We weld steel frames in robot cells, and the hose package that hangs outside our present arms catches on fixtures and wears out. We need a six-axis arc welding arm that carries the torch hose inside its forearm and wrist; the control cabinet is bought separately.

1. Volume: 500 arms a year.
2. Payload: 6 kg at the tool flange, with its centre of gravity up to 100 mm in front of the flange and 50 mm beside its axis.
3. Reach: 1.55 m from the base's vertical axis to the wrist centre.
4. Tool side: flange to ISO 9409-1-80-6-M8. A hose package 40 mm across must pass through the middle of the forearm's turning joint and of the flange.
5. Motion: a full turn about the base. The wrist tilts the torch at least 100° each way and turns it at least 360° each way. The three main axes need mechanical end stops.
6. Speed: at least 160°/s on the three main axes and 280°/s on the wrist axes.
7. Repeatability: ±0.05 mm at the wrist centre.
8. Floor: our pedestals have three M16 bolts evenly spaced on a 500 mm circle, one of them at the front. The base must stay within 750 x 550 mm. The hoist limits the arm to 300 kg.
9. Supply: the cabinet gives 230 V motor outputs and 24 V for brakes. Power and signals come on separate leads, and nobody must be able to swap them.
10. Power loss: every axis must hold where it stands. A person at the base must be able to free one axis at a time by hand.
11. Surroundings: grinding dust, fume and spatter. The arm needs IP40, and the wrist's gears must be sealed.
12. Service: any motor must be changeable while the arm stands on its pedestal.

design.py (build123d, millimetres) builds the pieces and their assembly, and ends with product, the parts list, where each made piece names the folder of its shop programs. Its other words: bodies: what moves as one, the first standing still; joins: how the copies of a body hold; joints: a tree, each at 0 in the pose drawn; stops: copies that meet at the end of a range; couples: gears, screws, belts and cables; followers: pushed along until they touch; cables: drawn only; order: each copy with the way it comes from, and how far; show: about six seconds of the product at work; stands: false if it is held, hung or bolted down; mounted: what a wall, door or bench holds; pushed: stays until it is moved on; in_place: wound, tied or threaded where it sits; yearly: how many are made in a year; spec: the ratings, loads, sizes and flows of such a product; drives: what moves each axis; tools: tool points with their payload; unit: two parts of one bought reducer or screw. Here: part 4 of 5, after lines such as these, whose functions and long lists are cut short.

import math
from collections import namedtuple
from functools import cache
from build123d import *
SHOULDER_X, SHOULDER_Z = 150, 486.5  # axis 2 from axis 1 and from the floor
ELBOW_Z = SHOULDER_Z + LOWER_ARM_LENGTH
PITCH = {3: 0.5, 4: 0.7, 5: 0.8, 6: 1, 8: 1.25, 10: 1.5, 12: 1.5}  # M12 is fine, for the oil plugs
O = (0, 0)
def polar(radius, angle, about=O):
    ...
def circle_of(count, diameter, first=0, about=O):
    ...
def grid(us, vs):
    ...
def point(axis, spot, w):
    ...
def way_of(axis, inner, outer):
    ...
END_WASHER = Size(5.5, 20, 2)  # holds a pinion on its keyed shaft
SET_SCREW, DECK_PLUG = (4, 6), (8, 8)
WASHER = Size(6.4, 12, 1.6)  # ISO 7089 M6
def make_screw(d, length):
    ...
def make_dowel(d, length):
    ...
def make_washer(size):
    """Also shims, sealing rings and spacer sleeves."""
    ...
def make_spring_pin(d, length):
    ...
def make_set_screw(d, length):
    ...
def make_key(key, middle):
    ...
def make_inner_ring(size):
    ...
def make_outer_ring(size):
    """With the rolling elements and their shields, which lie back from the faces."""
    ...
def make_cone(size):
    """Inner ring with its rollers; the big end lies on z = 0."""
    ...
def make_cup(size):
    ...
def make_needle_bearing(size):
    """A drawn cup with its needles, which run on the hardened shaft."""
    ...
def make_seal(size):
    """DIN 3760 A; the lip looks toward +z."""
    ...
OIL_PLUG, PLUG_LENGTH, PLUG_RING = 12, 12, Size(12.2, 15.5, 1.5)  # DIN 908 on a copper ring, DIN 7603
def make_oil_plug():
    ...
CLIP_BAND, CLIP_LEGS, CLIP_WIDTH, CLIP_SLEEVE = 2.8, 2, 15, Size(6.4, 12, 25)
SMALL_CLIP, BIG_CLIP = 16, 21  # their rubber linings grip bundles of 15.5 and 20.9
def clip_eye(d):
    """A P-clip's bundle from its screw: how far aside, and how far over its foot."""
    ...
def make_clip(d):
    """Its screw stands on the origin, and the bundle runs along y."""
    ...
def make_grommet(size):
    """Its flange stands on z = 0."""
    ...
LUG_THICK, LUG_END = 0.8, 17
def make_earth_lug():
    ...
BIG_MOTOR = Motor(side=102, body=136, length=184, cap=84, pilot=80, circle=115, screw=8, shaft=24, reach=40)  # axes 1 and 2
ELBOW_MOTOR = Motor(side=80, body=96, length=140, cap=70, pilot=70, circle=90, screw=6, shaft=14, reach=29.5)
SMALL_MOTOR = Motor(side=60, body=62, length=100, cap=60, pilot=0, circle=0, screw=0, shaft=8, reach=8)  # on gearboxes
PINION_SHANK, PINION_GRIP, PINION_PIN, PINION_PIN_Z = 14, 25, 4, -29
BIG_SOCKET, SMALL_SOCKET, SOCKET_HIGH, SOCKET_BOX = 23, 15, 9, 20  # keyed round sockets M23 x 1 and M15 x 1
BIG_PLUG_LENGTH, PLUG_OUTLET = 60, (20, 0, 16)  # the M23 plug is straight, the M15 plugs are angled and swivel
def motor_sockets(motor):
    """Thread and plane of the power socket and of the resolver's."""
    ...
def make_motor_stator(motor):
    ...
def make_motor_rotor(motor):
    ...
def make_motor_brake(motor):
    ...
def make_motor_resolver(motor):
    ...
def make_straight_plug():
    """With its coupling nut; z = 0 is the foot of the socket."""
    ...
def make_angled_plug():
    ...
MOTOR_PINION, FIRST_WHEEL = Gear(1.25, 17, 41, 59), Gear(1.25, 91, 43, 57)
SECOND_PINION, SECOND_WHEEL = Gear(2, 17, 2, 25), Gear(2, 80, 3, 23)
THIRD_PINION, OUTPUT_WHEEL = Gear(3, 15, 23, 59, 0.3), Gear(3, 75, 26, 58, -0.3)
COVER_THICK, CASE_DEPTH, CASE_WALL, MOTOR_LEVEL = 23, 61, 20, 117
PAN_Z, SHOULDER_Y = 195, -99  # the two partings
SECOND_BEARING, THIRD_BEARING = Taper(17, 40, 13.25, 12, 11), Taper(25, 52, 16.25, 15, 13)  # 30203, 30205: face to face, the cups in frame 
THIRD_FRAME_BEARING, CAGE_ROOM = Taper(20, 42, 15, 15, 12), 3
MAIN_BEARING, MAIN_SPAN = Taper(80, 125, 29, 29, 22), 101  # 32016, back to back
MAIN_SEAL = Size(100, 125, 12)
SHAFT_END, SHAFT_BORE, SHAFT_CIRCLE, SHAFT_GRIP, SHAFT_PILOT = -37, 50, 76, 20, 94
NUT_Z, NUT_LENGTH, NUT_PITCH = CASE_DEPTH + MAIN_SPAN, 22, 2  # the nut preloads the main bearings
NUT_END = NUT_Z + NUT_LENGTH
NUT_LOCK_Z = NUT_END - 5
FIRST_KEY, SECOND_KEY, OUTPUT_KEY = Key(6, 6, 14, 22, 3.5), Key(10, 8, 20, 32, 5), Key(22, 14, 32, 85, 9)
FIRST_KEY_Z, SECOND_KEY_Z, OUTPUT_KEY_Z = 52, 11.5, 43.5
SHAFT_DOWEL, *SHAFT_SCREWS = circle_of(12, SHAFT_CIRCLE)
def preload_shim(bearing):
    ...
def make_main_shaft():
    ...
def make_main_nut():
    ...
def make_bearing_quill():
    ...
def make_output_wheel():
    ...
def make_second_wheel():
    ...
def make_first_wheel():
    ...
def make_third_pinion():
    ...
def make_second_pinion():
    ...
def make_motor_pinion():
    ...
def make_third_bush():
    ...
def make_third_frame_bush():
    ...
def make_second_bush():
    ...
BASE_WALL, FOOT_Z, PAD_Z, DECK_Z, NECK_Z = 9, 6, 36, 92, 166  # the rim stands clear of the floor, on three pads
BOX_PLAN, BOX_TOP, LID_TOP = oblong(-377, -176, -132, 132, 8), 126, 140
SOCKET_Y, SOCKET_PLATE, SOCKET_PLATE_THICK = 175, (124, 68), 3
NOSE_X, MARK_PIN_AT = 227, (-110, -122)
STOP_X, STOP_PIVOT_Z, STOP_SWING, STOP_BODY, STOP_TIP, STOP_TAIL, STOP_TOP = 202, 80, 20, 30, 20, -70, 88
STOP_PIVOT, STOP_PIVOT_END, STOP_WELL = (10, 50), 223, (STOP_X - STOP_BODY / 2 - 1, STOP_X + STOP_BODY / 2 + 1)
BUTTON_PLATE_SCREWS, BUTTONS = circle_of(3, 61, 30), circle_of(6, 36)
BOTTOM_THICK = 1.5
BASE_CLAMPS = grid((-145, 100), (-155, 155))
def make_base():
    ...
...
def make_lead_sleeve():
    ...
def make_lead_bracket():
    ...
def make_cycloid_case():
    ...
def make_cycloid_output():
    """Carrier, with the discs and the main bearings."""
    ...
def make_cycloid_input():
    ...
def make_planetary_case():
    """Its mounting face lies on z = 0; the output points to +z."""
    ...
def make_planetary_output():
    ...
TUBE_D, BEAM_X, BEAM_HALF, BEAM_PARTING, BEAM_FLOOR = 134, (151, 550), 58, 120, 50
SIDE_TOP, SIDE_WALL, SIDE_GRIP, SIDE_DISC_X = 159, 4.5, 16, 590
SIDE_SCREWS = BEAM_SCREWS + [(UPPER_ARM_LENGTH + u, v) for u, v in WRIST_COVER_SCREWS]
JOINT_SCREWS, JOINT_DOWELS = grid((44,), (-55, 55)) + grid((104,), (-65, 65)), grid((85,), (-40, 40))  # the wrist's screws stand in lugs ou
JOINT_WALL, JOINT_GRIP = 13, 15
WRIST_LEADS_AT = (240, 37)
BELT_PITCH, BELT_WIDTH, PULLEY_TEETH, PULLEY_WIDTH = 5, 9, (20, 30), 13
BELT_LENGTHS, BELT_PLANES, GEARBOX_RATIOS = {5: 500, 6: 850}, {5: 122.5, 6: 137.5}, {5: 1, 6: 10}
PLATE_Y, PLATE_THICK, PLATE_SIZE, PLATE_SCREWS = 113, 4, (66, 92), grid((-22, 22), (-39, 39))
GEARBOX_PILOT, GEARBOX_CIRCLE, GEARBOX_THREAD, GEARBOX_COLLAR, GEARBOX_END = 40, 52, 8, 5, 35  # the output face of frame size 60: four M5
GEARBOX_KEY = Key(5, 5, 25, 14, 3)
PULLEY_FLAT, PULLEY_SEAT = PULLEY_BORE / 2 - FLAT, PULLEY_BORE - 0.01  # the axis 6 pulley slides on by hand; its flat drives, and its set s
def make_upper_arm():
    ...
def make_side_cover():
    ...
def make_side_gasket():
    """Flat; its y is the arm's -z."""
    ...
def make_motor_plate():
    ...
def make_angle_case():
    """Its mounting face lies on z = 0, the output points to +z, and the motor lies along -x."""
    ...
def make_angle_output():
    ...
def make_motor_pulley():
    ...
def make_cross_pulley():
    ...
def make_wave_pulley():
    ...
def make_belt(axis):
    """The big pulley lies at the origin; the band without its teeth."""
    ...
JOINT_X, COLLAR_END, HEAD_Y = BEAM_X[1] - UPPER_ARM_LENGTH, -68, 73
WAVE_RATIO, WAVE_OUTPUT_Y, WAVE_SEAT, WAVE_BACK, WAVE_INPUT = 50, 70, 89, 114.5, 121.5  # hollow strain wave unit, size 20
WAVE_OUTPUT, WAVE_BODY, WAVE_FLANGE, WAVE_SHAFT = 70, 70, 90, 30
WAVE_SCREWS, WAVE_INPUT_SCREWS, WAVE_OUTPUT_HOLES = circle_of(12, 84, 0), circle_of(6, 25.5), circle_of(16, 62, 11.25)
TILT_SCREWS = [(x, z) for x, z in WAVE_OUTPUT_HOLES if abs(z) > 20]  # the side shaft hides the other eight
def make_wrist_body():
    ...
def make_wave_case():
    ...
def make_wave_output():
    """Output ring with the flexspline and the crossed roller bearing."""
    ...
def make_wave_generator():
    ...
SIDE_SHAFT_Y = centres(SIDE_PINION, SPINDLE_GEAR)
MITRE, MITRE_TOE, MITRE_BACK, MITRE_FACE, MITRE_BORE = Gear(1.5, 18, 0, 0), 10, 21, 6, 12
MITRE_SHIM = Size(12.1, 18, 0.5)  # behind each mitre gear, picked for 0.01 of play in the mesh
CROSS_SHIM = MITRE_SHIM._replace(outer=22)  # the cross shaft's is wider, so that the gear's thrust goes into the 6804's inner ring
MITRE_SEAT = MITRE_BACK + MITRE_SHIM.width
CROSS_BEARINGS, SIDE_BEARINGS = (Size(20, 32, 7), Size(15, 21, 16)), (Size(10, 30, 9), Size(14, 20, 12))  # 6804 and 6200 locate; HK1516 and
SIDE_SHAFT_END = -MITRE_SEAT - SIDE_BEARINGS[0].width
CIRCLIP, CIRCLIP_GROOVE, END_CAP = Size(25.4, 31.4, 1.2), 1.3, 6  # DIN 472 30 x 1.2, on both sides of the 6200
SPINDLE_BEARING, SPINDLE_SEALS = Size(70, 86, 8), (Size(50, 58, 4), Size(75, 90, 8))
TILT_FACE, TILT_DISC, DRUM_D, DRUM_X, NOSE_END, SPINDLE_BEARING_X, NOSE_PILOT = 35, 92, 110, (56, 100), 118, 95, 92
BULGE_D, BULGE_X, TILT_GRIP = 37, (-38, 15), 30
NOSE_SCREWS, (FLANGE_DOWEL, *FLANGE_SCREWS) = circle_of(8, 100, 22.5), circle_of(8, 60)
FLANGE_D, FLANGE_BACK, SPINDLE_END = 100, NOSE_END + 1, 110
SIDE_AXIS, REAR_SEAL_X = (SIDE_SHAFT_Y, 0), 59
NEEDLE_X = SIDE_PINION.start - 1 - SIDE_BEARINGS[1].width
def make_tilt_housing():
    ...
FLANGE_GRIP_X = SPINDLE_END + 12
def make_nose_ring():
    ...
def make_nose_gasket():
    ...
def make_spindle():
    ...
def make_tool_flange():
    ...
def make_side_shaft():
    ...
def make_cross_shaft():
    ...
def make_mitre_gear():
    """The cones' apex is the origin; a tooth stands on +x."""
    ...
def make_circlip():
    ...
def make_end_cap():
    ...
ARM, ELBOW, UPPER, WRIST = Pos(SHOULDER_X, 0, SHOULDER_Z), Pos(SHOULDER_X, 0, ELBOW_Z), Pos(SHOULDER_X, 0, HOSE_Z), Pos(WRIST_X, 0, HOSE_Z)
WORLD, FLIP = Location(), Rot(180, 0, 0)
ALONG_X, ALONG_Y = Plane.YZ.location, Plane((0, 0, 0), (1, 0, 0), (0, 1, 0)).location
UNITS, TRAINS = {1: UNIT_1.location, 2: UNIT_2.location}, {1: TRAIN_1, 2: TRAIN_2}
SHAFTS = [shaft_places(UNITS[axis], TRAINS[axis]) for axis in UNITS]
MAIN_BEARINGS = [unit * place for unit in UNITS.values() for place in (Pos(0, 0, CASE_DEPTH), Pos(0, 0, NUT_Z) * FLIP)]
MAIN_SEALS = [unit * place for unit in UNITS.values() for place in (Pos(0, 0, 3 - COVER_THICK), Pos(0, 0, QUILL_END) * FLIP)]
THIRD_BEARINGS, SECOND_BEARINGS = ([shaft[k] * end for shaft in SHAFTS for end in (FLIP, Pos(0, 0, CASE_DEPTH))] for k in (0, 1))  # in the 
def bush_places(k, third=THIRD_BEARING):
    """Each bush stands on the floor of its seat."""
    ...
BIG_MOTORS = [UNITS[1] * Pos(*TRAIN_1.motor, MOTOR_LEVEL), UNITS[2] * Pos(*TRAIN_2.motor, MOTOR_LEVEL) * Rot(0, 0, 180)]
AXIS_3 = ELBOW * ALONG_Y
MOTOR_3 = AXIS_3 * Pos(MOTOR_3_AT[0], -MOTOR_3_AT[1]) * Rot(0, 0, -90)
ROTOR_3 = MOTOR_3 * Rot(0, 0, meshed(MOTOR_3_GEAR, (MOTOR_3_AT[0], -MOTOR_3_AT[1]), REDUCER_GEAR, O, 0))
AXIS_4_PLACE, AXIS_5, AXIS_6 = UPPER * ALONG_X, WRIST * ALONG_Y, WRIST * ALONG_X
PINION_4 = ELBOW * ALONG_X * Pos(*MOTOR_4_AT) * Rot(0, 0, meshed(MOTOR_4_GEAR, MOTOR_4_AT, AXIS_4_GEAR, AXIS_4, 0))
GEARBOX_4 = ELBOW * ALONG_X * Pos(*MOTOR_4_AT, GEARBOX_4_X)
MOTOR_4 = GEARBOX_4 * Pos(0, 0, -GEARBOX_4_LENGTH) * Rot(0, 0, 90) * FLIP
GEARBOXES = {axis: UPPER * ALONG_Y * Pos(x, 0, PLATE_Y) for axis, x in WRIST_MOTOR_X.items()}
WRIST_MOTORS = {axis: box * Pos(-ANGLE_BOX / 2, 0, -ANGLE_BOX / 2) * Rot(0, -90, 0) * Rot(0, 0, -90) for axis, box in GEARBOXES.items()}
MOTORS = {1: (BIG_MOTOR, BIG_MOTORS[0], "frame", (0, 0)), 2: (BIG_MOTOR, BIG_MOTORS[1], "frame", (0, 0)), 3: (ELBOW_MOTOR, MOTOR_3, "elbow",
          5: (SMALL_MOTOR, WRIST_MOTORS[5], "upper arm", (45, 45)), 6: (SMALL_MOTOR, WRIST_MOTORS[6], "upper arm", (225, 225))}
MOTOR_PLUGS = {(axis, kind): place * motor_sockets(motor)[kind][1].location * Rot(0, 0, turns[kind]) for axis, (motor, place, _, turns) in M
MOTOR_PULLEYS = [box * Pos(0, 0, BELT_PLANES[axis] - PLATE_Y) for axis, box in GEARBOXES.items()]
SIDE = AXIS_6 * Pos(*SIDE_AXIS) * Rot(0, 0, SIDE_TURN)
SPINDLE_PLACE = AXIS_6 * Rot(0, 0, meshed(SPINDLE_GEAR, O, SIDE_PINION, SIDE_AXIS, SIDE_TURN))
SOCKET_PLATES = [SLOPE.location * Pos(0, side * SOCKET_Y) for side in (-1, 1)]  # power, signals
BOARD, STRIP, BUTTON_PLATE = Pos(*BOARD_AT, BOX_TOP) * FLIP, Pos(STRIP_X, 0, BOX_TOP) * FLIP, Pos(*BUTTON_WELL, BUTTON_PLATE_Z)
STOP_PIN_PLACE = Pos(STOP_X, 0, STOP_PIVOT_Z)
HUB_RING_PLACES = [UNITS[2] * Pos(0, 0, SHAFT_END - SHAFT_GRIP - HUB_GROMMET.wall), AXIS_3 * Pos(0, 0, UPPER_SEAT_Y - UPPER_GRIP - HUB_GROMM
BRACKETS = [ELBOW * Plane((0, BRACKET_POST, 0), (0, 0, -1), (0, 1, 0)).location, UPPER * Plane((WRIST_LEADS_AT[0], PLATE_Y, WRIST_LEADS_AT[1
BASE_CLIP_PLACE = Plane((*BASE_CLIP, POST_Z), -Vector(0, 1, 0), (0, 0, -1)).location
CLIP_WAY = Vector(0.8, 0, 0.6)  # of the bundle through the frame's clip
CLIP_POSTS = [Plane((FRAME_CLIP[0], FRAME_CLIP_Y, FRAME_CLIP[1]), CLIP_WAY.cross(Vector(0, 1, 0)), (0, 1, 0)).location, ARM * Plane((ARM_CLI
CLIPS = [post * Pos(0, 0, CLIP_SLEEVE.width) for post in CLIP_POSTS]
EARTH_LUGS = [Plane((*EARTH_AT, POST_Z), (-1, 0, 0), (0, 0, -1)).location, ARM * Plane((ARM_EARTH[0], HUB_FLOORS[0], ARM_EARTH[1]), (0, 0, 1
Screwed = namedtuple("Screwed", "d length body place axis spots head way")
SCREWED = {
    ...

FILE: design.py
    **{f"plate {k}": Screwed(4, 12, "upper arm", place, "z", PLATE_SCREWS, PLATE_THICK, 1) for k, place in GEARBOXES.items()},
    "side": Screwed(4, 25, "upper arm", UPPER, "y", SIDE_SCREWS, BEAM_PARTING + SIDE_GRIP, 1),
    "wave": Screwed(3, 16, "upper arm", WRIST, "y", WAVE_SCREWS, WAVE_SEAT - 8, -1),
    "pulley": Screwed(3, 16, "wave generator", WRIST, "y", WAVE_INPUT_SCREWS, BELT_PLANES[5] + PULLEY_WIDTH - 4, 1),
    "tilt": Screwed(3, 35, "tilt", WRIST, "y", TILT_SCREWS, WAVE_OUTPUT_Y - TILT_GRIP, -1),
    "nose": Screwed(4, 20, "tilt", WRIST, "x", NOSE_SCREWS, NOSE_END - 4.5, 1),
    "flange": Screwed(4, 20, "flange", SPINDLE_PLACE, "z", FLANGE_SCREWS, FLANGE_GRIP_X, 1),
}


def stood(place, axis, spots, w, way):
    return [place * Plane(point(axis, spot, w), z_dir=way_of(axis, 0, way)).location for spot in spots]


def screws(d, length):
    return [place * make_screw(d, length) for joint in SCREWED.values() if joint[:2] == (d, length) for place in stood(*joint[3:])]


def copies(piece, places):
    return [place * piece for place in places]


DOWELS = [*stood(UNITS[1], "z", PAN_DOWELS, -6, 1), *stood(UNITS[2], "z", CASE_DOWELS, -6, 1), *[unit * Pos(*SHAFT_DOWEL, SHAFT_END - 7) for unit in UNITS.values()], AXIS_3 * Pos(*ELBOW_DOWEL, UPPER_SEAT_Y - 7),
          *stood(ELBOW, "x", BARREL_DOWELS, BARREL_X[1] - 10, 1)]
PLUGS = [*stood(UNITS[1], "z", [PAN_PLUG], PAN_PLUG_LEVEL, -1), *stood(UNITS[2], "z", CASE_PLUGS, CASE_PLUG_LEVEL, -1), *stood(ELBOW, "y", ELBOW_PLUGS, ELBOW_PLUG_Y, -1),
         Pos(*FILL_PLUG, FILL_PLUG_Z)]
SET_SCREWS = [*[place * Pos(0, 0, PULLEY_WIDTH / 2) * Rot(0, -90, 0) * Pos(0, 0, GEARBOX_KEY.shaft / 2 + SET_SCREW[1]) for place in MOTOR_PULLEYS],
              AXIS_5 * Pos(PULLEY_FLAT + SET_SCREW[1], 0, BELT_PLANES[6] + PULLEY_WIDTH / 2) * Rot(0, 90, 0)]
NUT_LOCKS = [place for unit in UNITS.values() for side in (-1, 1) for place in stood(unit, "x", [(0, NUT_LOCK_Z)], side * (MAIN_BEARING.bore / 2 + SET_SCREW[1]), side)]

if __name__ == "__main__":
    assembly = Compound(children=[
        Location() * make_base(),  # Base-1
        Location() * make_box_lid(),  # Box lid-1
        BOARD * make_measurement_board(),  # Measurement board-1
        Pos(*BATTERY_AT, BOX_TOP) * FLIP * make_battery(),  # Battery-1
        Pos(*RELEASE_AT, BOX_TOP) * FLIP * make_release_battery(),  # Release battery-1
        STRIP * make_terminal_strip(),  # Terminal strip-1
        SOCKET_PLATES[0] * make_power_plate(),  # Power plate-1
        SOCKET_PLATES[1] * make_socket_plate(),  # Socket plate-1
        SOCKET_PLATES[0] * Pos(0, 0, SOCKET_PLATE_THICK) * make_socket(POWER_SOCKET),  # Power socket-1
        SOCKET_PLATES[1] * Pos(0, 0, SOCKET_PLATE_THICK) * make_socket(SIGNAL_SOCKET),  # Socket-1
        BUTTON_PLATE * make_button_plate(),  # Button plate-1
        *copies(make_brake_button(), stood(BUTTON_PLATE, "z", BUTTONS, BUTTON_PLATE_THICK, 1)),  # Brake button
        *copies(make_button_nut(), stood(BUTTON_PLATE, "z", BUTTONS, 0, 1)),  # Button nut
        Pos(0, 0, FOOT_Z - BOTTOM_THICK) * make_bottom_plate(),  # Bottom plate-1
        *copies(make_set_screw(*DECK_PLUG), stood(WORLD, "z", BASE_CLAMPS, DECK_Z, 1)),  # Deck plug
        STOP_PIN_PLACE * make_stop_pin(),  # Stop pin-1
        ALONG_X * Pos(0, STOP_PIVOT_Z, STOP_PIVOT_END - STOP_PIVOT[1]) * make_spring_pin(*STOP_PIVOT),  # Stop pivot-1
        *copies(make_mark_pin(), [Pos(*MARK_PIN_AT, DECK_Z + 33), Pos(*MARK_PIN_AT, PAN_Z - COVER_THICK) * FLIP]),  # Mark pin
        Location() * make_turning_frame(),  # Turning frame-1
        Location() * make_gear_pan(),  # Gear pan-1
        Location() * make_shoulder_cover(),  # Shoulder cover-1
        Location() * make_cable_hood(),  # Cable hood-1
        HOOD_LAND.location * make_hood_seal(),  # Hood seal-1

        stood(UNITS[2], "z", [DAMPER_AT], DAMPER_ENDS[0], -1)[0] * make_shoulder_damper(),  # Shoulder damper-1
        *copies(make_grommet(HOOD_GROMMET), stood(WORLD, "y", HOOD_GLANDS, HOOD_Y, 1)),  # Grommet
        *copies(make_main_shaft(), UNITS.values()),  # Main shaft
        *copies(make_output_wheel(), UNITS.values()),  # Output wheel
        *copies(make_key(OUTPUT_KEY, OUTPUT_KEY_Z), UNITS.values()),  # Output key
        *copies(make_bearing_quill(), UNITS.values()),  # Bearing quill
        *copies(make_cone(MAIN_BEARING), MAIN_BEARINGS),  # Main bearing cone
        *copies(make_cup(MAIN_BEARING), MAIN_BEARINGS),  # Main bearing cup
        *copies(make_main_nut(), UNITS.values()),  # Main nut
        *copies(make_set_screw(*SET_SCREW), NUT_LOCKS),  # Nut lock screw
        *copies(make_seal(MAIN_SEAL), MAIN_SEALS),  # Main seal
        *copies(make_third_pinion(), [shaft.third for shaft in SHAFTS]),  # Third pinion
        *copies(make_second_wheel(), [shaft.third for shaft in SHAFTS]),  # Second wheel
        *copies(make_key(SECOND_KEY, SECOND_KEY_Z), [shaft.third for shaft in SHAFTS]),  # Second key
        *copies(make_cone(THIRD_BEARING), THIRD_BEARINGS[::2]),  # Bearing 30205 cone
        *copies(make_cup(THIRD_BEARING), THIRD_BEARINGS[::2]),  # Bearing 30205 cup
        *copies(make_third_bush(), bush_places(0)[::2]),  # Third bush
        *copies(make_cone(THIRD_FRAME_BEARING), THIRD_BEARINGS[1::2]),  # Bearing 32004 cone
        *copies(make_cup(THIRD_FRAME_BEARING), THIRD_BEARINGS[1::2]),  # Bearing 32004 cup
        *copies(make_third_frame_bush(), bush_places(0, THIRD_FRAME_BEARING)[1::2]),  # Third frame bush
        *copies(make_washer(preload_shim(THIRD_BEARING)), [place * Pos(0, 0, THIRD_BEARING.width) for place in THIRD_BEARINGS[::2]]),  # Third shim
        *copies(make_second_pinion(), [shaft.second for shaft in SHAFTS]),  # Second pinion
        *copies(make_first_wheel(), [shaft.second for shaft in SHAFTS]),  # First wheel
        *copies(make_key(FIRST_KEY, FIRST_KEY_Z), [shaft.second for shaft in SHAFTS]),  # First key
        *copies(make_cone(SECOND_BEARING), SECOND_BEARINGS),  # Bearing 30203 cone
        *copies(make_cup(SECOND_BEARING), SECOND_BEARINGS),  # Bearing 30203 cup
        *copies(make_second_bush(), bush_places(1)),  # Second bush
        *copies(make_washer(preload_shim(SECOND_BEARING)), [place * Pos(0, 0, SECOND_BEARING.width) for place in SECOND_BEARINGS[::2]]),  # Second shim
        *copies(make_motor_pinion(), [shaft.motor for shaft in SHAFTS]),  # Motor pinion
        *copies(make_spring_pin(PINION_PIN, BIG_MOTOR.shaft), [shaft.motor * Pos(-BIG_MOTOR.shaft / 2, 0, MOTOR_LEVEL + PINION_PIN_Z) * Rot(0, 90, 0) for shaft in SHAFTS]),  # Pinion pin
        *copies(make_motor_stator(BIG_MOTOR), BIG_MOTORS),  # Main motor stator
        *copies(make_motor_rotor(BIG_MOTOR), [shaft.motor * Pos(0, 0, MOTOR_LEVEL) for shaft in SHAFTS]),  # Main motor rotor
        *copies(make_motor_brake(BIG_MOTOR), BIG_MOTORS),  # Main motor brake
        *copies(make_motor_resolver(BIG_MOTOR), BIG_MOTORS),  # Main motor resolver
        ARM * make_lower_arm(),  # Lower arm-1
        stood(ARM, "y", [O], ARM_OUTER[0], -1)[0] * make_shoulder_cap(),  # Shoulder cap-1
        stood(ELBOW, "y", [O], ARM_OUTER[1], -1)[0] * make_elbow_cap(),  # Elbow cap-1
        ARM * ALONG_X * Pos(*BUFFER_AT, BUFFER_X + 2) * make_elbow_buffer(),  # Elbow buffer-1
        *copies(make_buffer_sleeve(), stood(ARM, "x", [BUFFER_AT], BUFFER_X + 2, 1) + stood(UNITS[2], "z", [DAMPER_AT], DAMPER_ENDS[1], -1)),  # Buffer sleeve
        ARM * ELBOW_POST_ROOT.location * make_elbow_damper(),  # Elbow damper-1
        HUB_RING_PLACES[0] * make_shoulder_ring(),  # Shoulder ring-1
        HUB_RING_PLACES[1] * make_elbow_ring(),  # Elbow ring-1
        *copies(make_grommet(HUB_GROMMET), [place * FLIP for place in HUB_RING_PLACES]),  # Hub grommet
        ARM * ALONG_Y * Pos(0, 0, ARM_INNER[0]) * make_shoulder_dust_ring(),  # Shoulder dust ring-1
        AXIS_3 * Pos(0, 0, ELBOW_HUB_Y) * make_elbow_dust_ring(),  # Elbow dust ring-1
        ELBOW * make_elbow_housing(),  # Elbow housing-1
        ELBOW * make_elbow_gear_cover(),  # Elbow gear cover-1
        ELBOW * make_motor_cover(),  # Motor cover-1
        ELBOW * make_cover_tape(),  # Cover tape-1
        ELBOW * make_barrel_cover(),  # Barrel cover-1
        AXIS_3 * make_cycloid_case(),  # Reducer 3 case-1
        AXIS_3 * make_cycloid_output(),  # Reducer 3 output-1
        AXIS_3 * make_cycloid_input(),  # Reducer 3 input-1
        AXIS_3 * make_cable_tube(),  # Cable tube-1
        AXIS_3 * FLIP * make_seal(CABLE_SEAL),  # Cable tube seal-1
        AXIS_3 * Pos(0, 0, REDUCER_INPUT) * make_axis_3_wheel(),  # Axis 3 wheel-1
        ROTOR_3 * make_axis_3_pinion(),  # Axis 3 pinion-1
        MOTOR_3 * make_motor_stator(ELBOW_MOTOR),  # Motor 3 stator-1
        ROTOR_3 * make_motor_rotor(ELBOW_MOTOR),  # Motor 3 rotor-1
        MOTOR_3 * make_motor_brake(ELBOW_MOTOR),  # Motor 3 brake-1
        MOTOR_3 * make_motor_resolver(ELBOW_MOTOR),  # Motor 3 resolver-1
        MOTOR_4 * make_motor_stator(SMALL_MOTOR),  # Motor 4 stator-1
        MOTOR_4 * make_motor_rotor(SMALL_MOTOR),  # Motor 4 rotor-1
        MOTOR_4 * make_motor_brake(SMALL_MOTOR),  # Motor 4 brake-1
        MOTOR_4 * make_motor_resolver(SMALL_MOTOR),  # Motor 4 resolver-1
        GEARBOX_4 * make_planetary_case(),  # Gearbox 4 case-1
        PINION_4 * Pos(0, 0, GEARBOX_4_X) * make_planetary_output(),  # Gearbox 4 output-1
        PINION_4 * make_axis_4_pinion(),  # Axis 4 pinion-1
        ROTOR_3 * Pos(0, 0, MOTOR_3_GEAR.start) * FLIP * make_washer(END_WASHER),  # End washer-1
        AXIS_4_PLACE * make_axis_4_shaft(),  # Axis 4 shaft-1
        AXIS_4_PLACE * Pos(0, 0, AXIS_4_BEARING_X) * make_inner_ring(AXIS_4_BEARING),  # Axis 4 bearing inner-1
        AXIS_4_PLACE * Pos(0, 0, AXIS_4_BEARING_X) * make_outer_ring(AXIS_4_BEARING),  # Axis 4 bearing outer-1
        AXIS_4_PLACE * make_bearing_clamp(),  # Bearing clamp-1
        AXIS_4_PLACE * make_hose_liner(),  # Hose liner-1
        AXIS_4_PLACE * make_lead_sleeve(),  # Lead sleeve-1
        *copies(make_lead_bracket(), BRACKETS),  # Lead bracket
        BRACKETS[0] * Pos(0, 0, BRACKET_THICK) * make_grommet(ELBOW_GROMMET),  # Elbow grommet-1
        BRACKETS[1] * Pos(0, 0, BRACKET_THICK) * make_grommet(WRIST_GROMMET),  # Wrist grommet-1
        UPPER * make_upper_arm(),  # Upper arm-1
        UPPER * make_side_cover(),  # Side cover-1
        UPPER * ALONG_Y * Pos(0, 0, BEAM_PARTING) * make_side_gasket(),  # Side gasket-1
        *copies(make_motor_plate(), GEARBOXES.values()),  # Motor plate
        WRIST_MOTORS[5] * make_motor_stator(SMALL_MOTOR),  # Motor 5 stator-1
        WRIST_MOTORS[5] * make_motor_rotor(SMALL_MOTOR),  # Motor 5 rotor-1
        WRIST_MOTORS[5] * make_motor_brake(SMALL_MOTOR),  # Motor 5 brake-1
        WRIST_MOTORS[5] * make_motor_resolver(SMALL_MOTOR),  # Motor 5 resolver-1
        GEARBOXES[5] * make_angle_case(),  # Gearbox 5 case-1
        GEARBOXES[5] * make_angle_output(),  # Gearbox 5 output-1
        WRIST_MOTORS[6] * make_motor_stator(SMALL_MOTOR),  # Motor 6 stator-1
        WRIST_MOTORS[6] * make_motor_rotor(SMALL_MOTOR),  # Motor 6 rotor-1
        WRIST_MOTORS[6] * make_motor_brake(SMALL_MOTOR),  # Motor 6 brake-1
        WRIST_MOTORS[6] * make_motor_resolver(SMALL_MOTOR),  # Motor 6 resolver-1
        GEARBOXES[6] * make_angle_case(),  # Gearbox 6 case-1
        GEARBOXES[6] * make_angle_output(),  # Gearbox 6 output-1
        *copies(make_straight_plug(), [MOTOR_PLUGS[axis, 0] for axis in UNITS]),  # Main motor plug
        *copies(make_angled_plug(), [MOTOR_PLUGS[axis, 0] for axis in MOTORS if axis not in UNITS]),  # Motor plug
        *copies(make_angled_plug(), [MOTOR_PLUGS[axis, 1] for axis in MOTORS]),  # Resolver plug
        *copies(make_motor_pulley(), MOTOR_PULLEYS),  # Motor pulley
        *copies(make_set_screw(*SET_SCREW), SET_SCREWS),  # Set screw
        AXIS_5 * Pos(0, 0, BELT_PLANES[5]) * make_wave_pulley(),  # Axis 5 pulley-1
        AXIS_5 * Pos(0, 0, BELT_PLANES[6]) * make_cross_pulley(),  # Axis 6 pulley-1
        AXIS_5 * Pos(0, 0, BELT_PLANES[5]) * make_belt(5),  # Axis 5 belt-1
        AXIS_5 * Pos(0, 0, BELT_PLANES[6]) * make_belt(6),  # Axis 6 belt-1
        WRIST * make_wrist_body(),  # Wrist body-1
        *copies(make_washer(WASHER), stood(WRIST, "x", JOINT_SCREWS, JOINT_X + JOINT_GRIP, 1)),  # Washer M6
        AXIS_5 * make_wave_case(),  # Reducer 5 case-1
        AXIS_5 * make_wave_output(),  # Reducer 5 output-1
        AXIS_5 * make_wave_generator(),  # Reducer 5 wave generator-1
        WRIST * make_tilt_housing(),  # Tilt housing-1
        AXIS_5 * make_cross_shaft(),  # Cross shaft-1
        *copies(make_mitre_gear(), [AXIS_5 * Pos(0, 0, SIDE_SHAFT_Y), SIDE * FLIP]),  # Mitre gear
        AXIS_5 * Pos(0, 0, SIDE_SHAFT_Y + MITRE_BACK) * make_washer(CROSS_SHIM),  # Cross shim-1
        SIDE * Pos(0, 0, -MITRE_SEAT) * make_washer(MITRE_SHIM),  # Mitre shim-1
        AXIS_5 * Pos(0, 0, SIDE_SHAFT_Y + MITRE_SEAT) * make_inner_ring(CROSS_BEARINGS[0]),  # Bearing 6804 inner-1
        AXIS_5 * Pos(0, 0, SIDE_SHAFT_Y + MITRE_SEAT) * make_outer_ring(CROSS_BEARINGS[0]),  # Bearing 6804 outer-1
        AXIS_5 * Pos(0, 0, WAVE_INPUT) * FLIP * make_needle_bearing(CROSS_BEARINGS[1]),  # Bearing HK1516-1
        SIDE * make_side_shaft(),  # Side shaft-1
        SIDE * Pos(0, 0, SIDE_SHAFT_END) * make_inner_ring(SIDE_BEARINGS[0]),  # Bearing 6200 inner-1
        SIDE * Pos(0, 0, SIDE_SHAFT_END) * make_outer_ring(SIDE_BEARINGS[0]),  # Bearing 6200 outer-1
        SIDE * Pos(0, 0, NEEDLE_X) * make_needle_bearing(SIDE_BEARINGS[1]),  # Bearing HK1412-1
        *copies(make_circlip(), [SIDE * Pos(0, 0, SIDE_SHAFT_END) * FLIP, SIDE * Pos(0, 0, -MITRE_SEAT)]),  # Circlip
        SIDE * Pos(0, 0, BULGE_X[0]) * make_end_cap(),  # End cap-1
        SPINDLE_PLACE * make_spindle(),  # Spindle-1
        AXIS_6 * Pos(0, 0, SPINDLE_BEARING_X) * make_inner_ring(SPINDLE_BEARING),  # Spindle bearing inner-1
        AXIS_6 * Pos(0, 0, SPINDLE_BEARING_X) * make_outer_ring(SPINDLE_BEARING),  # Spindle bearing outer-1
        AXIS_6 * Pos(0, 0, REAR_SEAL_X) * make_seal(SPINDLE_SEALS[0]),  # Spindle seal-1
        AXIS_6 * Pos(0, 0, NOSE_END) * FLIP * make_seal(SPINDLE_SEALS[1]),  # Flange seal-1
        AXIS_6 * Pos(0, 0, DRUM_X[1]) * make_nose_gasket(),  # Nose gasket-1
        AXIS_6 * make_nose_ring(),  # Nose ring-1
        SPINDLE_PLACE * make_tool_flange(),  # Tool flange-1
        *copies(make_dowel(8, 16), DOWELS),  # Dowel 8x16
        *copies(make_dowel(6, 14), stood(UPPER, "x", JOINT_DOWELS, BEAM_X[1] - 6, 1) + stood(ELBOW, "y", ELBOW_DOWELS, ELBOW_PARTING - 4.5, 1) + stood(UPPER, "x", [SHAFT_4_DOWEL], SHAFT_4_END - 8, 1)),  # Dowel 6x14
        SPINDLE_PLACE * Pos(*FLANGE_DOWEL, SPINDLE_END - 5.5) * make_dowel(4, 10),  # Dowel 4x10-1
        *copies(make_oil_plug(), [place * Pos(0, 0, PLUG_RING.width) for place in PLUGS]),  # Oil plug
        *copies(make_washer(PLUG_RING), PLUGS),  # Sealing ring
        BASE_CLIP_PLACE * make_clip(BIG_CLIP),  # Base clip-1
        *copies(make_clip(SMALL_CLIP), CLIPS),  # Harness clip
        *copies(make_washer(CLIP_SLEEVE), CLIP_POSTS),  # Clip sleeve
        *copies(make_earth_lug(), EARTH_LUGS),  # Earth lug
        *screws(3, 8),  # Screw M3x8
        *screws(3, 16),  # Screw M3x16
        *screws(3, 35),  # Screw M3x35
        *screws(4, 8),  # Screw M4x8
        *screws(4, 12),  # Screw M4x12
        *screws(4, 20),  # Screw M4x20
        *screws(4, 25),  # Screw M4x25
        *screws(5, 10),  # Screw M5x10
        *screws(5, 20),  # Screw M5x20
        *screws(6, 12),  # Screw M6x12
        *screws(6, 16),  # Screw M6x16
        *screws(6, 18),  # Screw M6x18
        *screws(6, 20),  # Screw M6x20
        *screws(6, 25),  # Screw M6x25
        *screws(6, 30),  # Screw M6x30
        *screws(6, 35),  # Screw M6x35
        *screws(6, 60),  # Screw M6x60
        *screws(8, 25),  # Screw M8x25
        *screws(8, 30),  # Screw M8x30
        *screws(8, 35),  # Screw M8x35
        *screws(10, 40),  # Screw M10x40
        *screws(10, 45),  # Screw M10x45
    ])


# ================================================================ the product
WHITE, STEEL, RUBBER = "#e6e6e3 paint", "ground steel", "black rubber"
IRON, ALLOY, GEAR_STEEL, SHAFT_STEEL = "cast iron", "aluminium A356", "case-hardening steel 16MnCr5", "alloy steel 42CrMo4"
X, Y, Z = Vector(1, 0, 0), Vector(0, 1, 0), Vector(0, 0, 1)


def made(material, finish, *names, **more):
    return {name: {"folder": name.lower().replace(" ", "_"), "material": material, "finish": finish, **more} for name in names}


def bought(what, material, finish, grams, **more):
    return {"bought": what, "material": material, "finish": finish, "grams": grams, **more}


def threads(d, spots, start, end, male=False, pitch=None):
    return [{"male": male, "d": d, "pitch": pitch or PITCH[d], "from": [*spot, start], "to": [*spot, end]} for spot in spots]


def set_screw_thread(start, end):
    return [{"male": False, "d": SET_SCREW[0], "pitch": PITCH[SET_SCREW[0]], "from": [start, 0, PULLEY_WIDTH / 2], "to": [end, 0, PULLEY_WIDTH / 2]}]


def sizes(size):
    return " x ".join(map(str, size))


def bearing(name, kind, size, grams):
    what = f"{kind} {sizes(size)}"
    return {f"{name} inner": bought(what, "bearing steel", STEEL, round(0.3 * grams)), f"{name} outer": bought(what, "bearing steel", STEEL, round(0.7 * grams))}


def seal(size, grams):
    return bought(f"rotary shaft seal {sizes(size)}, type A, FKM", "rubber FKM", RUBBER, grams)


def taper(number, size, grams):
    return {f"Bearing {number} {part}": bought(f"taper roller bearing {number}, {sizes(size[:3])}: {part}", "bearing steel", STEEL, round(share * grams)) for part, share in (("cone", 0.66), ("cup", 0.34))}


def motor(name, size, what, grams, finish, **rotor):
    sockets = [{"male": True, "d": d, "pitch": 1, "from": list(plane.offset(SOCKET_HIGH).origin), "to": list(plane.origin)} for d, plane in motor_sockets(size)]
    shares = (("stator", finish, 0.635, {"threads": sockets}), ("rotor", "bright steel", 0.24, rotor), ("brake", "blackened steel", 0.11, {}), ("resolver", "copper", 0.015, {}))
    return {f"{name} {part}": bought(what, "steel", look, round(share * grams), **more) for part, look, share, more in shares}


def geared_motor(axis, gearbox, grams):
    what = f"AC servo motor 60 mm, 300 W, 0.95 N m, 230 V 2 A, with 24 V brake, resolver and {gearbox}"
    face = OUTPUT_4_X - GEARBOX_4_X
    output, case = (threads(5, PINION_4_SCREWS, face, face - GEARBOX_THREAD), []) if axis == 4 else (threads(5, [O], GEARBOX_END, GEARBOX_END - 12), threads(5, circle_of(4, GEARBOX_CIRCLE, 45), 0, -GEARBOX_THREAD))
    return {**motor(f"Motor {axis}", SMALL_MOTOR, what, 1250, "black paint"), f"Gearbox {axis} output": bought(what, "steel", "bright steel", round(0.45 * grams), threads=output),
            f"Gearbox {axis} case": bought(what, "aluminium", "aluminium", round(0.55 * grams), threads=case)}


def motor_plug(d, what, finish, grams):
    return bought(f"keyed round plug M{d}, {what}, crimp contacts", "zinc", finish, grams, threads=threads(d, [O], 1, SOCKET_HIGH, False, 1))


def grommet(size, grams):
    return bought(f"split rubber grommet, {size.bore} bore, for a {size.hole} hole", "rubber", RUBBER, grams, flexible=True)


def of(piece, *numbers):
    return [f"{piece}-{k}" for k in numbers or (1,)]


def one(*pieces, number=1):
    return [f"{piece}-{number}" for piece in pieces]


def screw_names(name):
    joint, earlier = SCREWED[name], list(SCREWED.values())[:list(SCREWED).index(name)]
    first = sum(len(other.spots) for other in earlier if other[:2] == joint[:2])
    return of(f"Screw M{joint.d}x{joint.length}", *range(first + 1, first + 1 + len(joint.spots)))


def screws_of(body):
    return [copy for name, joint in SCREWED.items() if joint.body == body for copy in screw_names(name)]


def put(names, way=None, travel=0):
    return {"put": names, "from": list(way), "travel": travel} if way else {"put": names}


def drive_in(name, travel=0):
    joint = SCREWED[name]
    return put(screw_names(name), Plane(stood(*joint[3:])[0]).z_dir, travel or joint.length + 12)


def plug_in(way, *numbers):
    return [put(of(piece, *numbers), way, 25) for piece in ("Sealing ring", "Oil plug")]


def reach_in(names, lift, aside):
    """Through a hub's opening, then aside to its place."""
    return {"put": names, "path": [list(lift), list(aside), list(90 * lift.normalized())]}


def clip_on(k, aside):
    up = Plane(CLIPS[k - 1]).z_dir
    return [put(of("Clip sleeve", k), up, 90), reach_in(of("Harness clip", k), 3 * up, aside), drive_in(f"clip {k}", 90)]


def plugs_of(axis):
    return [f"Main motor plug-{axis}" if axis in UNITS else f"Motor plug-{axis - 2}", f"Resolver plug-{axis}"]


def plug_up(axis):
    return [put([name], Plane(MOTOR_PLUGS[axis, kind]).z_dir, SOCKET_HIGH + 3) for kind, name in enumerate(plugs_of(axis))][::-1 if axis == 5 else 1]  # the plug whose outlet overhangs the other goes on last


def bracket_on(k, grommet_name):
    return [{"group": f"bracket {k}", "steps": [put(of("Lead bracket", k)), put(one(grommet_name), Y, 12)]}, put([f"@bracket {k}"], Y, 12), drive_in(f"bracket {k}", 60)]


def rings(name, number=1):
    return one(f"{name} inner", f"{name} outer", number=number)


def motor_parts(name, number=1, parts=("stator", "brake", "resolver")):
    return one(*[f"{name} {part}" for part in parts], number=number)


def whole_geared_motor(axis):
    return motor_parts(f"Motor {axis}") + one(f"Motor {axis} rotor", f"Gearbox {axis} case", f"Gearbox {axis} output")


def unit_fixed(k):
    """What a gear unit adds to the turning frame."""
    pair = (2 * k - 1, 2 * k)
    return (one("Bearing quill", "Third shim", "Second shim", "Bearing 30205 cup", "Bearing 32004 cup", "Third bush", "Third frame bush", number=k) + motor_parts("Main motor", k) + plugs_of(k)
            + [copy for piece in ("Main bearing cup", "Main seal", "Bearing 30203 cup", "Second bush", "Dowel 8x16") for copy in of(piece, *pair)])


def unit_output(k):
    return one("Main shaft", "Output wheel", "Output key", "Main nut", number=k) + of("Main bearing cone", 2 * k - 1, 2 * k) + of("Nut lock screw", 2 * k - 1, 2 * k) + of("Dowel 8x16", 4 + k)


def unit_shafts(k):
    return {f"third shaft {k}": one("Third pinion", "Second wheel", "Second key", "Bearing 30205 cone", "Bearing 32004 cone", number=k),
            f"second shaft {k}": one("Second pinion", "First wheel", "First key", number=k) + of("Bearing 30203 cone", 2 * k - 1, 2 * k),
            f"rotor {k}": one("Main motor rotor", "Motor pinion", "Pinion pin", number=k)}


def unit_presses(k, cover):
    near, far, frame = 2 * k - 1, 2 * k, "Turning frame-1"
    pairs = [one("Output wheel", "Main shaft", number=k), one("Second wheel", "Third pinion", number=k), one("First wheel", "Second pinion", number=k), one("Pinion pin", "Main motor rotor", number=k),
             one("Pinion pin", "Motor pinion", number=k), [f"Main seal-{near}", cover], [f"Main seal-{far}", f"Bearing quill-{k}"], [f"Dowel 8x16-{4 + k}", f"Main shaft-{k}"]]
    for n, housing, third in ((near, cover, (30205, "Third bush")), (far, frame, (32004, "Third frame bush"))):
        pairs += [[f"Main bearing cup-{n}", f"Bearing quill-{k}"], [f"Main bearing cone-{n}", f"Main shaft-{k}"], [f"Dowel 8x16-{n}", frame]]
        for shaft, number, bush, copy in (("Third", *third, k), ("Second", 30203, "Second bush", n)):
            pairs += [[f"Bearing {number} cone-{copy}", f"{shaft} pinion-{k}"], [f"Bearing {number} cup-{copy}", f"{bush}-{copy}"], [f"{bush}-{copy}", housing]]
    return pairs


SHAFT_ASIDE = (14, 3.5)  # the second shaft is lifted out of its cup and held aside while the second wheel passes its cone

def unit_order(k, cover, plugs):
    up, near, far, shafts = Plane(UNITS[k]).z_dir, 2 * k - 1, 2 * k, SHAFTS[k - 1]
    cups = {"group": f"cups {k}", "steps": [put(of("Bearing quill", k)), put(of("Main bearing cup", near), -up, 40), put(of("Main bearing cup", far), up, 60)]}
    second = one("Second pinion", "First wheel", "First key", number=k) + of("Bearing 30203 cone", near, far)
    aside = SHAFT_ASIDE[0] * -up + SHAFT_ASIDE[1] * (shafts.second.position - shafts.third.position).normalized()
    return [put(of("Third frame bush", k) + of("Second bush", far), -up, 90), put(of("Bearing 32004 cup", k) + of("Bearing 30203 cup", far), -up, 90),
            {"group": f"quill {k}", "steps": [put(of("Main shaft", k)), put(of("Output key", k), X, 30), put(of("Output wheel", k), up, 170), put(of("Main bearing cone", near), up, 130),
                                              cups, put([f"@cups {k}"], up, 130), put(of("Main bearing cone", far), up, 60), put(of("Main seal", far), up, 25),
                                              put(of("Main nut", k), up, 30), put(of("Nut lock screw", near), -X, 15), put(of("Nut lock screw", far), X, 15), put(of("Dowel 8x16", 4 + k), -up, 20)]},
            put([f"@quill {k}"], -up, 200), drive_in(f"quill {k}", 90),
            {"group": f"second {k}", "steps": [put(of("Second pinion", k)), put(of("First key", k), Plane(shafts.second).x_dir, 20), put(of("First wheel", k), up, 40),
                                               put(of("Bearing 30203 cone", far), up, 20), put(of("Bearing 30203 cone", near), -up, 20)]}, put([f"@second {k}"], -up, 90),
            {"group": f"third {k}", "steps": [put(of("Third pinion", k)), put(of("Second key", k), Plane(shafts.third).x_dir, 20), put(of("Second wheel", k), -up, 45),
                                              put(of("Bearing 30205 cone", k), -up, 25), put(of("Bearing 32004 cone", k), up, 25)]},
            {**put([f"@third {k}"], -up, 90), "aside": dict.fromkeys(second, list(aside))}, put(of("Dowel 8x16", near, far), -up, 20),
            {"group": f"cover {k}", "steps": [put([cover]), put(of("Main seal", near), up, 30), put(of("Third bush", k) + of("Second bush", near), up, 25), put(one("Third shim", "Second shim", number=k), up, 25),
                                              put(of("Bearing 30205 cup", k) + of("Bearing 30203 cup", near), up, 25), *plug_in(-up, *plugs)]},
            put([f"@cover {k}"], -up, 60), drive_in(f"cover {k}"),
            {"group": f"motor {k}", "steps": [put(motor_parts("Main motor", k) + of("Main motor rotor", k)), put(of("Motor pinion", k), -up, 35), put(of("Pinion pin", k), Plane(shafts.motor).x_dir, 30)]},
            put([f"@motor {k}"], up, 90), drive_in(f"motor {k}", 140)]


def hinge(name, on, moves, place, limits=None):
    return {"name": name, "type": "hinge", "on": on, "moves": moves, "at": list(place.position), "axis": list(Plane(place).z_dir), **({"range": limits} if limits else {})}


def spur(follows, drive, pinion, wheel, pair):
    return {"follows": follows, "drive": drive, "ratio": -wheel.teeth / pinion.teeth, "between": pair}


def unit_couples(k):
    third = spur(f"third shaft {k}", f"axis {k}", THIRD_PINION, OUTPUT_WHEEL, one("Third pinion", "Output wheel", number=k))
    return [{**third, "ratio": third["ratio"] * (-1 if k == 1 else 1)},  # on axis 1 the pinion runs round the standing wheel
            spur(f"second shaft {k}", f"third shaft {k}", SECOND_PINION, SECOND_WHEEL, one("Second pinion", "Second wheel", number=k)),
            spur(f"rotor {k}", f"second shaft {k}", MOTOR_PINION, FIRST_WHEEL, one("Motor pinion", "First wheel", number=k))]


# ---------------------------------------------------------------- harness
# The drives, contactors and the two-channel stop circuit are in the cabinet: a stop cuts the motors' power and the brakes' 24 V, and the brakes close.
# Rail 1: six three-phase drive outputs, 230 V, on the Power socket: motors 1 and 2 take 8 A (24 A peak, 1.5 mm2) through its six 40 A contacts;
#   motor 3 takes 4 A (12 A, 0.75 mm2) and motors 4 to 6 2 A (6 A, 0.5 mm2) through twelve of its 16 A contacts.
# Rail 2: brakes, 24 V, 3.5 A in all, from the cabinet's brake contactor. Rail 2a: 24 V, 1 A, for release by hand; it bypasses the contactor and stays live after a stop.
#   Both and their return take three more 16 A contacts, and go to the terminal strip. Each brake has a changeover button of its own:
#   at rest it joins the brake to rail 2, pressed to rail 2a, so one axis is freed at a time and only while its button is held.
#   Rail 2a also holds the release battery's relay; when the rail is dead, the relay joins the buttons to the battery's cells instead.
# Rail 3: 24 V, 0.3 A and the RS-485 line, from the Socket to J1 of the measurement board. Rail 4: 7.2 V from the battery to BT1, under 1 mA, keeps the turn counts.
# Each resolver has its signal cable to J3 ... J8 of the board. Each motor's power cable also holds its earth, which earths the link that carries it, and its brake and thermistor pairs;
#   these fork off to the terminal strip, and the thermistors go on through two of the Power socket's 10 A contacts, in series.
# Base and lower arm, which carry no motor, have earth screws of their own.
# The harness is made and tested whole, with its motor plugs on; it is threaded from the top down, its base ends being loose crimp contacts, and the grommets are split.
# Each axis twists it between two grips: axis 1 the base's and the frame's clip, axis 2 the frame's and the lower arm's, axis 3 that and the elbow's grommet, 760 further on;
#   axis 4 rolls a folded loop between the lead sleeve and the upper arm's grommet. Cable ties bind the leads between the grips; they aren't drawn
POWER_D, SIGNAL_D = {1: 8, 2: 8, 3: 6, 4: 5, 5: 5, 6: 5}, 4
BOARD_PLUGS = {f"J{3 + k}": (36, 45 - 18 * k) for k in range(6)} | {"J1": (-36, -35), "BT1": (-36, 40)}
# Where each lead lies in the bundle, (radius, angle): in the base, in the arm, and in the upper arm's grommet
LEADS = grid(MOTORS, (0, 1)) + ["earth"]
BASE_BUNDLE = dict(zip(LEADS, [(6.5, 260), (4.6, 65), (6.5, 128), (8.5, 83), (7.5, 20), (3.7, 194), (8, 312), (8.5, 56), (8, 180), (8.5, 344), (1, 347), (8.5, 215), (5, 344)]))
ARM_BUNDLE = dict(zip(LEADS[4:], [(0.8, 87), (5.8, 296), (5.3, 248), (5.8, 72), (5.3, 191), (5.8, 32), (5.3, 344), (5.8, 114), (6.2, 151)]))
WRIST_BUNDLE = dict(zip(LEADS[8:], [(2.9, 132), (3.4, 42), (2.9, 312), (3.4, 222)]))
EYES = [(place * Pos(clip_eye(d)[0], 0, clip_eye(d)[1])).position for place, d in ((BASE_CLIP_PLACE, BIG_CLIP), *[(clip, SMALL_CLIP) for clip in CLIPS])]
BASE_TRUNK = [("base", EYES[0] - 9 * X, X), ("base", (-58, 0, EYES[0].Z), X), ("base", (0, 0, 116), Z), ("base", (0, 0, 170), Z), ("frame", (0, 0, 378), Z)]
ARM_TRUNK = [*[("frame", EYES[1] + CLIP_WAY * reach, CLIP_WAY) for reach in (-6, 6)], ("frame", (112, 99, SHOULDER_Z), X), ("frame", (SHOULDER_X, 62, SHOULDER_Z), -Y), ("lower arm", (SHOULDER_X, -163, SHOULDER_Z), -Y),
             ("lower arm", EYES[2] - 12 * Z, Z), ("lower arm", (SHOULDER_X, -178, 720), (0, 0.13, 1)), ("lower arm", (SHOULDER_X, -142, 1000), (0, 0.05, 1)),
             ("lower arm", (SHOULDER_X, -142, ELBOW_Z - 30), Z), ("lower arm", (SHOULDER_X, -113, ELBOW_Z), Y), ("elbow", (SHOULDER_X, BRACKET_POST + 1, ELBOW_Z), Y)]


def station(body, place, spot, way):
    plane = Plane(place)
    return [body, list(plane.from_local_coords(spot)), list((plane.from_local_coords(way) - plane.origin).normalized())]


def in_trunk(key, count):
    """One lead's way in the bundle, which doesn't twist at the zero pose: through the base, and on through count stations of the arm."""
    stations, across, heading = [], Y, X
    for k, (body, centre, way) in enumerate(BASE_TRUNK + ARM_TRUNK[:count]):
        way = Vector(way).normalized()
        if heading.cross(way).length > 1e-6:
            across = across.rotate(Axis((0, 0, 0), heading.cross(way)), heading.get_angle(way))
        u, v = polar(*(BASE_BUNDLE if k < len(BASE_TRUNK) else ARM_BUNDLE)[key])
        stations.append([body, list(Vector(centre) + across * u + way.cross(across) * v), list(heading := way)])
    return stations


def last_reach(axis, kind):
    """From the bundle toward a motor's power (0) or signal (1) plug."""
    s = 1 - 2 * kind
    if axis < 3:
        side, (x, z) = 2 * axis - 3, HOOD_GLANDS[axis - 1]
        x += 2 - 6 * kind
        outside = (((x, 153 - 2 * s, z + 30), Z), ((x - 18 - 40 * kind, 104 + 22 * kind, 462 + 24 * kind), (-0.2 - kind, -1, 0.15))) if axis == 1 else (((100, 172 + 12 * kind, 304 + 44 * kind), (1, 0.1, 0.35 * kind - 0.3)),)
        return [station("frame", WORLD, *at) for at in (((side * 26, 48, 425 - 6 * s), (side * 0.4, 1, 0)), ((x, 82, z + 30), -Z), ((x, HOOD_Y - 6, z), Y), ((x, HOOD_Y + 3, z), Y), *outside)]
    if axis == 3:
        return [station("elbow", ELBOW, *at) for at in (((-5 + 3 * s, 48, -15), Y), ((-8 + 6 * kind, 82 + 22 * kind, -17 + 4 * kind), Y))]
    if axis == 4:
        return [station("elbow", ELBOW, *at) for at in (((2 + 8 * s, 48, -11), Y), ((12 * s - 2, 76, -11), (-0.2, 1, 0.1)))]
    n, lane = 2 * (axis - 5) + kind, 5.5 * (axis - 5)
    notch, middle = SLEEVE_NOTCH_ANGLES[n], (LINER_D + SLEEVE_BORE) / 4
    entry = [station("elbow", ELBOW, *at) for at in (((-26 - lane, 26.5 + 2.5 * s, -9), (-1, 0, 0.1)), ((-45 - lane, 14 + 3 * s, 10), (0, -0.45, 1)), ((-22, 9 + 3 * s, 29 + lane), (1, 0, 0.1)),
                                                     ((17 - lane / 2, 10 + 3 * s, 58), (0.35, 0, 1)), ((46, *polar(middle, notch, AXIS_4)), X))]
    radius = 33 + 5 * n  # a folded loop round the liner rolls as axis 4 turns
    loop = [station("elbow", UPPER, (SLEEVE_X[1] - 16, *polar(middle, notch)), X), station("elbow", UPPER, (SLEEVE_X[1], *polar(SLEEVE_NOTCH_R + 0.1, notch)), X)]
    for body, x, angle, way in [("elbow", 198, angle, 1) for angle in (notch + 50, 20, 70, 120, 170)] + [("elbow", 220, 205, 0)] + [("upper arm", 242, angle, -1) for angle in (170, 120)]:
        loop.append(station(body, UPPER, (x + 2 * n * (way < 0), *polar(radius, angle)), (0, *polar(way, angle + 90)) if way else X))
    x, z = polar(*WRIST_BUNDLE[axis, kind], WRIST_LEADS_AT)
    ends = [((242 + 2 * n, 0, radius), Y), ((x, 70, z), Y), ((x, PLATE_Y + 4, z), Y), ((x + 18, 135 + (WRIST_LEADS_AT[0] - x) / 2, z), X)]
    ends += [((325, 132 - 2 * s, z), X)] if axis == 5 else [((288 - 3 * s, 133, 8), -Z), ((256, 133, -33 + 3 * s), -X)]
    return entry + loop + [station("upper arm", UPPER, *at) for at in ends]


def fork(axis):
    """Where a motor's brake and thermistor pairs leave its power cable."""
    return WORLD, (-250, -112, 14 + 7 * axis), (0.5, 1, 0)


def lead(axis, kind):
    socket, body = BOARD_PLUGS[f"J{2 + axis}"], MOTORS[axis][2]
    start = [station("base", BOARD, (*socket, 9), Z), station("base", WORLD, (-212, (BOARD_AT[1] - socket[1]) / 2, 56), X)] if kind else [
        station("base", SOCKET_PLATES[0], (11 * axis - 42, 0, -9), -Z), station("base", *fork(axis))]
    end = station(body, MOTOR_PLUGS[axis, kind], *(((0, 0, BIG_PLUG_LENGTH), -Z) if axis in UNITS and not kind else (PLUG_OUTLET, -X)))
    return {"d": SIGNAL_D if kind else POWER_D[axis], "finish": "grey rubber" if kind else RUBBER,
            "through": start + in_trunk((axis, kind), 0 if axis in UNITS else len(ARM_TRUNK)) + last_reach(axis, kind) + [end]}


def to_strip(pole, side):
    """The last stations into a pole of the terminal strip, from the rear (-1) or the front (1)."""
    y = STRIP_PITCH * (pole - (STRIP_POLES - 1) / 2)
    return (STRIP, (side * (STRIP_WIDE / 2 + 14), -y, 22), -Z), (STRIP, (side * STRIP_WIDE / 2, -y, STRIP_GRIP / 2), -side * X)


def short_lead(d, *stations):
    return {"d": d, "finish": RUBBER, "through": [station("base", *at) for at in stations]}


def earth_lead(*stations):
    return {"d": 3, "finish": "#9db52b plastic", "through": list(stations)}


LUG_MOUTH = (LUG_END, 0, 2.4)
CYCLOID = f"cycloidal reducer, hollow shaft, size 140, {REDUCER_RATIO} to 1, 270 N m, bore {REDUCER_BORE}"
WAVE = f"hollow strain wave reducer, sealed unit, size 20, flange {WAVE_FLANGE}, {WAVE_RATIO} to 1, 25 N m"
TAPER = f"taper roller bearing 32016, {sizes(MAIN_BEARING[:3])}"
BALL = "deep groove ball bearing"
PAINTED_OVER = [SCREWED[name][:2] for name in ("lid", "plate 1", "bottom", "cover 2", "hood", "buffer", "elbow cover", "bay", "side", "tilt")]  # sizes whose heads stand outside when the arm is sprayed
NUT_THREAD = (MAIN_BEARING.bore, [O], NUT_Z, NUT_END)

product = {
    "name": "Six-axis arc welding arm, 6 kg, 1.55 m",
    "yearly": 500,
    "pieces": {
        **made(IRON, WHITE, "Turning frame", "Shoulder cover"),
        **made(IRON, WHITE, "Base", threads=threads(8, [MARK_PIN_AT], DECK_Z + 33, DECK_Z + 17)),
        **made(IRON, WHITE, "Gear pan", threads=threads(8, [MARK_PIN_AT], PAN_Z - COVER_THICK, PAN_Z - COVER_THICK + 16)),
        **made(IRON, IRON, "Bearing quill"),
        **made(ALLOY, WHITE, "Box lid", "Cable hood", "Lower arm", "Elbow housing", "Elbow gear cover", "Motor cover", "Barrel cover", "Upper arm", "Side cover", "Wrist body", "Tilt housing"),
        **made("steel C45", WHITE, "Nose ring"),
        **made("steel C45", STEEL, "Cable tube", "Third bush", "Third frame bush", "Second bush"),
        **made("wear steel 450 HB", "bright steel", "Shoulder ring", "Elbow ring"),
        **made(GEAR_STEEL, STEEL, "Output wheel", "Second wheel", "First wheel", "Third pinion", "Second pinion", "Motor pinion", "Axis 3 wheel", "Axis 3 pinion", "Axis 4 pinion", "Side shaft", "Cross shaft"),
        **made(SHAFT_STEEL, "bright steel", "Axis 4 shaft", "Spindle"),
        **made(SHAFT_STEEL, "bright steel", "Main shaft", threads=threads(*NUT_THREAD, True, NUT_PITCH)),
        **made(SHAFT_STEEL, "bright steel", "Main nut", threads=threads(*NUT_THREAD, False, NUT_PITCH)),
        **made("steel C45", "blackened steel", "Tool flange", "Bearing clamp"),
        **made(SHAFT_STEEL, WHITE, "Stop pin"),
        **made("steel C45", WHITE, "Mark pin", threads=threads(8, [O], -2.5, -13, True)),
        **made("mild steel S235", WHITE, "Socket plate", "Power plate"),
        **made("mild steel S235", "black paint", "Button plate"),
        **made("mild steel S235", "zinc steel", "Motor plate", "Bottom plate", "Lead bracket"),
        **made("acetal (POM)", "white plastic", "Hose liner", "Lead sleeve"),
        **made("TPU", "#e6e6e3 plastic", "Shoulder cap", "Elbow cap"),
        **made("rubber NBR", RUBBER, "Elbow buffer", "Elbow damper", "Shoulder dust ring", "Elbow dust ring", "Side gasket"),
        **made("rubber NBR", "#d9d2bf rubber", "Shoulder damper"),
        **made("rubber NBR", "#e6e6e3 rubber", "Nose gasket"),
        **made("foam", "#8c8c8a rubber", "Hood seal"),
        **made("FR4", "green", "Measurement board"),
        "Battery": bought("lithium thionyl chloride battery pack 7.2 V 3.6 Ah with protection diode and lead", "PVC", "blue plastic", 60),
        "Release battery": bought("lithium manganese dioxide battery pack 27 V 1.5 Ah, nine cells CR123A, with 24 V changeover relay and lead", "PVC", "blue plastic", 180),
        "Power socket": bought("heavy-duty modular connector, size 16 B, keyed bulkhead socket, 500 V: 6 poles 40 A, 20 poles 16 A, 8 poles 10 A, and earth", "aluminium", "#d4d5d6 paint", 260),
        "Socket": bought("heavy-duty rectangular connector, size 16 A, keyed bulkhead socket, 25 poles and earth, 250 V 10 A", "aluminium", "#d4d5d6 paint", 140),
        "Terminal strip": bought(f"screw terminal strip, {STRIP_POLES} poles at {STRIP_PITCH}, 4 mm2, 24 A", "PA6", "white plastic", 40),
        "Main motor plug": motor_plug(BIG_SOCKET, "straight, 3 poles 30 A, earth and 4 signal poles", "nickel", 90), "Motor plug": motor_plug(SMALL_SOCKET, "angled, 3 poles 14 A, earth and 5 signal poles", "black plastic", 28),
        "Resolver plug": motor_plug(SMALL_SOCKET, "angled, 12 signal poles", "black plastic", 25),
        "Brake button": bought("panel push button 12 mm, momentary, changeover, 24 V 3 A", "stainless steel", "stainless steel", 12, threads=threads(BUTTON_D, [O], 0, -14, True, 0.75)),
        "Button nut": bought("panel nut M12x0.75", "brass", "nickel", 1.2, threads=threads(BUTTON_D, [O], 0, -2.5, False, 0.75)),
        "Cover tape": bought(f"self-adhesive sealing tape, EPDM foam, {TAPE_WIDE} x {TAPE_FREE}, off the roll", "foam", "#8c8c8a rubber", 2.5),
        "Grommet": grommet(HOOD_GROMMET, 9), "Hub grommet": grommet(HUB_GROMMET, 8), "Elbow grommet": grommet(ELBOW_GROMMET, 2), "Wrist grommet": grommet(WRIST_GROMMET, 3),
        "Oil plug": bought("screw plug DIN908 M12x1.5, steel, hexagon socket 6", "steel", WHITE, 13.4, threads=threads(OIL_PLUG, [O], 0, -PLUG_LENGTH, True)),
        "Sealing ring": bought("flat sealing ring DIN 7603 12 x 15.5 x 1.5, copper, for M12", "copper, annealed", "copper", 1),
        **{name: bought(f"rubber-lined cable clip DIN 3016, for a bundle of {d}, {CLIP_WIDTH} wide, M6", "zinc steel", "zinc steel", grams) for name, d, grams in (("Harness clip", SMALL_CLIP, 13), ("Base clip", BIG_CLIP, 16))},
        "Clip sleeve": bought(f"spacer sleeve {sizes(CLIP_SLEEVE)}", "steel", "zinc steel", 16), "Buffer sleeve": bought(f"flanged spacer sleeve {sizes(BUFFER_SLEEVE)}", "steel", "zinc steel", 1.5),
        "Earth lug": bought("crimp ring terminal M5, 1.5-2.5 mm2", "tinned copper", "nickel", 1.2),
        **{f"{name} shim": bought(f"shim ring {sizes(round(value, 1) for value in size)}, from a set in steps of 0.02", "spring steel", "bright steel", grams)
           for name, size, grams in (("Third", preload_shim(THIRD_BEARING), 2), ("Second", preload_shim(SECOND_BEARING), 1.4), ("Mitre", MITRE_SHIM, 0.5), ("Cross", CROSS_SHIM, 1))},
        "Nut lock screw": bought("brass-tipped grub screw M{}x{}".format(*SET_SCREW), "steel", "blackened steel", 0.4, threads=threads(SET_SCREW[0], [O], 0, -SET_SCREW[1], True)),
        "End cap": bought(f"sealing end cap {SIDE_BEARINGS[0].outer} x {END_CAP}, rubber covered", "rubber", WHITE, 4),
        "Circlip": bought("bore circlip DIN 472 30 x 1.2, groove 31.4 x 1.3", "spring steel", "blackened steel", 2, flexible=True),
        **{f"{name} key": bought(f"parallel key DIN 6885 A {sizes(key[:3])}", "steel", "bright steel", round(0.007 * math.prod(key[:3]))) for name, key in (("Output", OUTPUT_KEY), ("Second", SECOND_KEY), ("First", FIRST_KEY))},
        "Main bearing cone": bought(TAPER, "bearing steel", STEEL, 930), "Main bearing cup": bought(TAPER, "bearing steel", STEEL, 350),
        **taper(30205, THIRD_BEARING, 150), **taper(32004, THIRD_FRAME_BEARING, 98), **taper(30203, SECOND_BEARING, 76),
        **bearing("Axis 4 bearing", "crossed roller bearing, preloaded, sealed,", AXIS_4_BEARING, 830), **bearing("Spindle bearing", "slim crossed roller bearing, preloaded,", SPINDLE_BEARING, 105),
        **bearing("Bearing 6804", f"{BALL} 6804,", CROSS_BEARINGS[0], 19), **bearing("Bearing 6200", f"{BALL} 6200,", SIDE_BEARINGS[0], 32),
        **{f"Bearing HK{size.bore}{size.width}": bought(f"drawn cup needle bearing HK{size.bore}{size.width}{more}, {sizes(size)}", "bearing steel", STEEL, grams) for size, more, grams in ((CROSS_BEARINGS[1], "-2RS", 15), (SIDE_BEARINGS[1], "", 10.5))},
        "Main seal": seal(MAIN_SEAL, 85), "Cable tube seal": seal(CABLE_SEAL, 9), "Spindle seal": seal(SPINDLE_SEALS[0], 7), "Flange seal": seal(SPINDLE_SEALS[1], 28),
        **motor("Main motor", BIG_MOTOR, "AC servo motor 100 mm, 1.9 kW, 6.4 N m, 230 V 8 A, with 24 V brake and resolver", 7800, WHITE),
        **motor("Motor 3", ELBOW_MOTOR, "AC servo motor 80 mm, 750 W, 2.4 N m, 230 V 4 A, with 24 V brake and resolver", 3300, "black paint", threads=threads(5, [O], -ELBOW_MOTOR.reach, 10 - ELBOW_MOTOR.reach)),
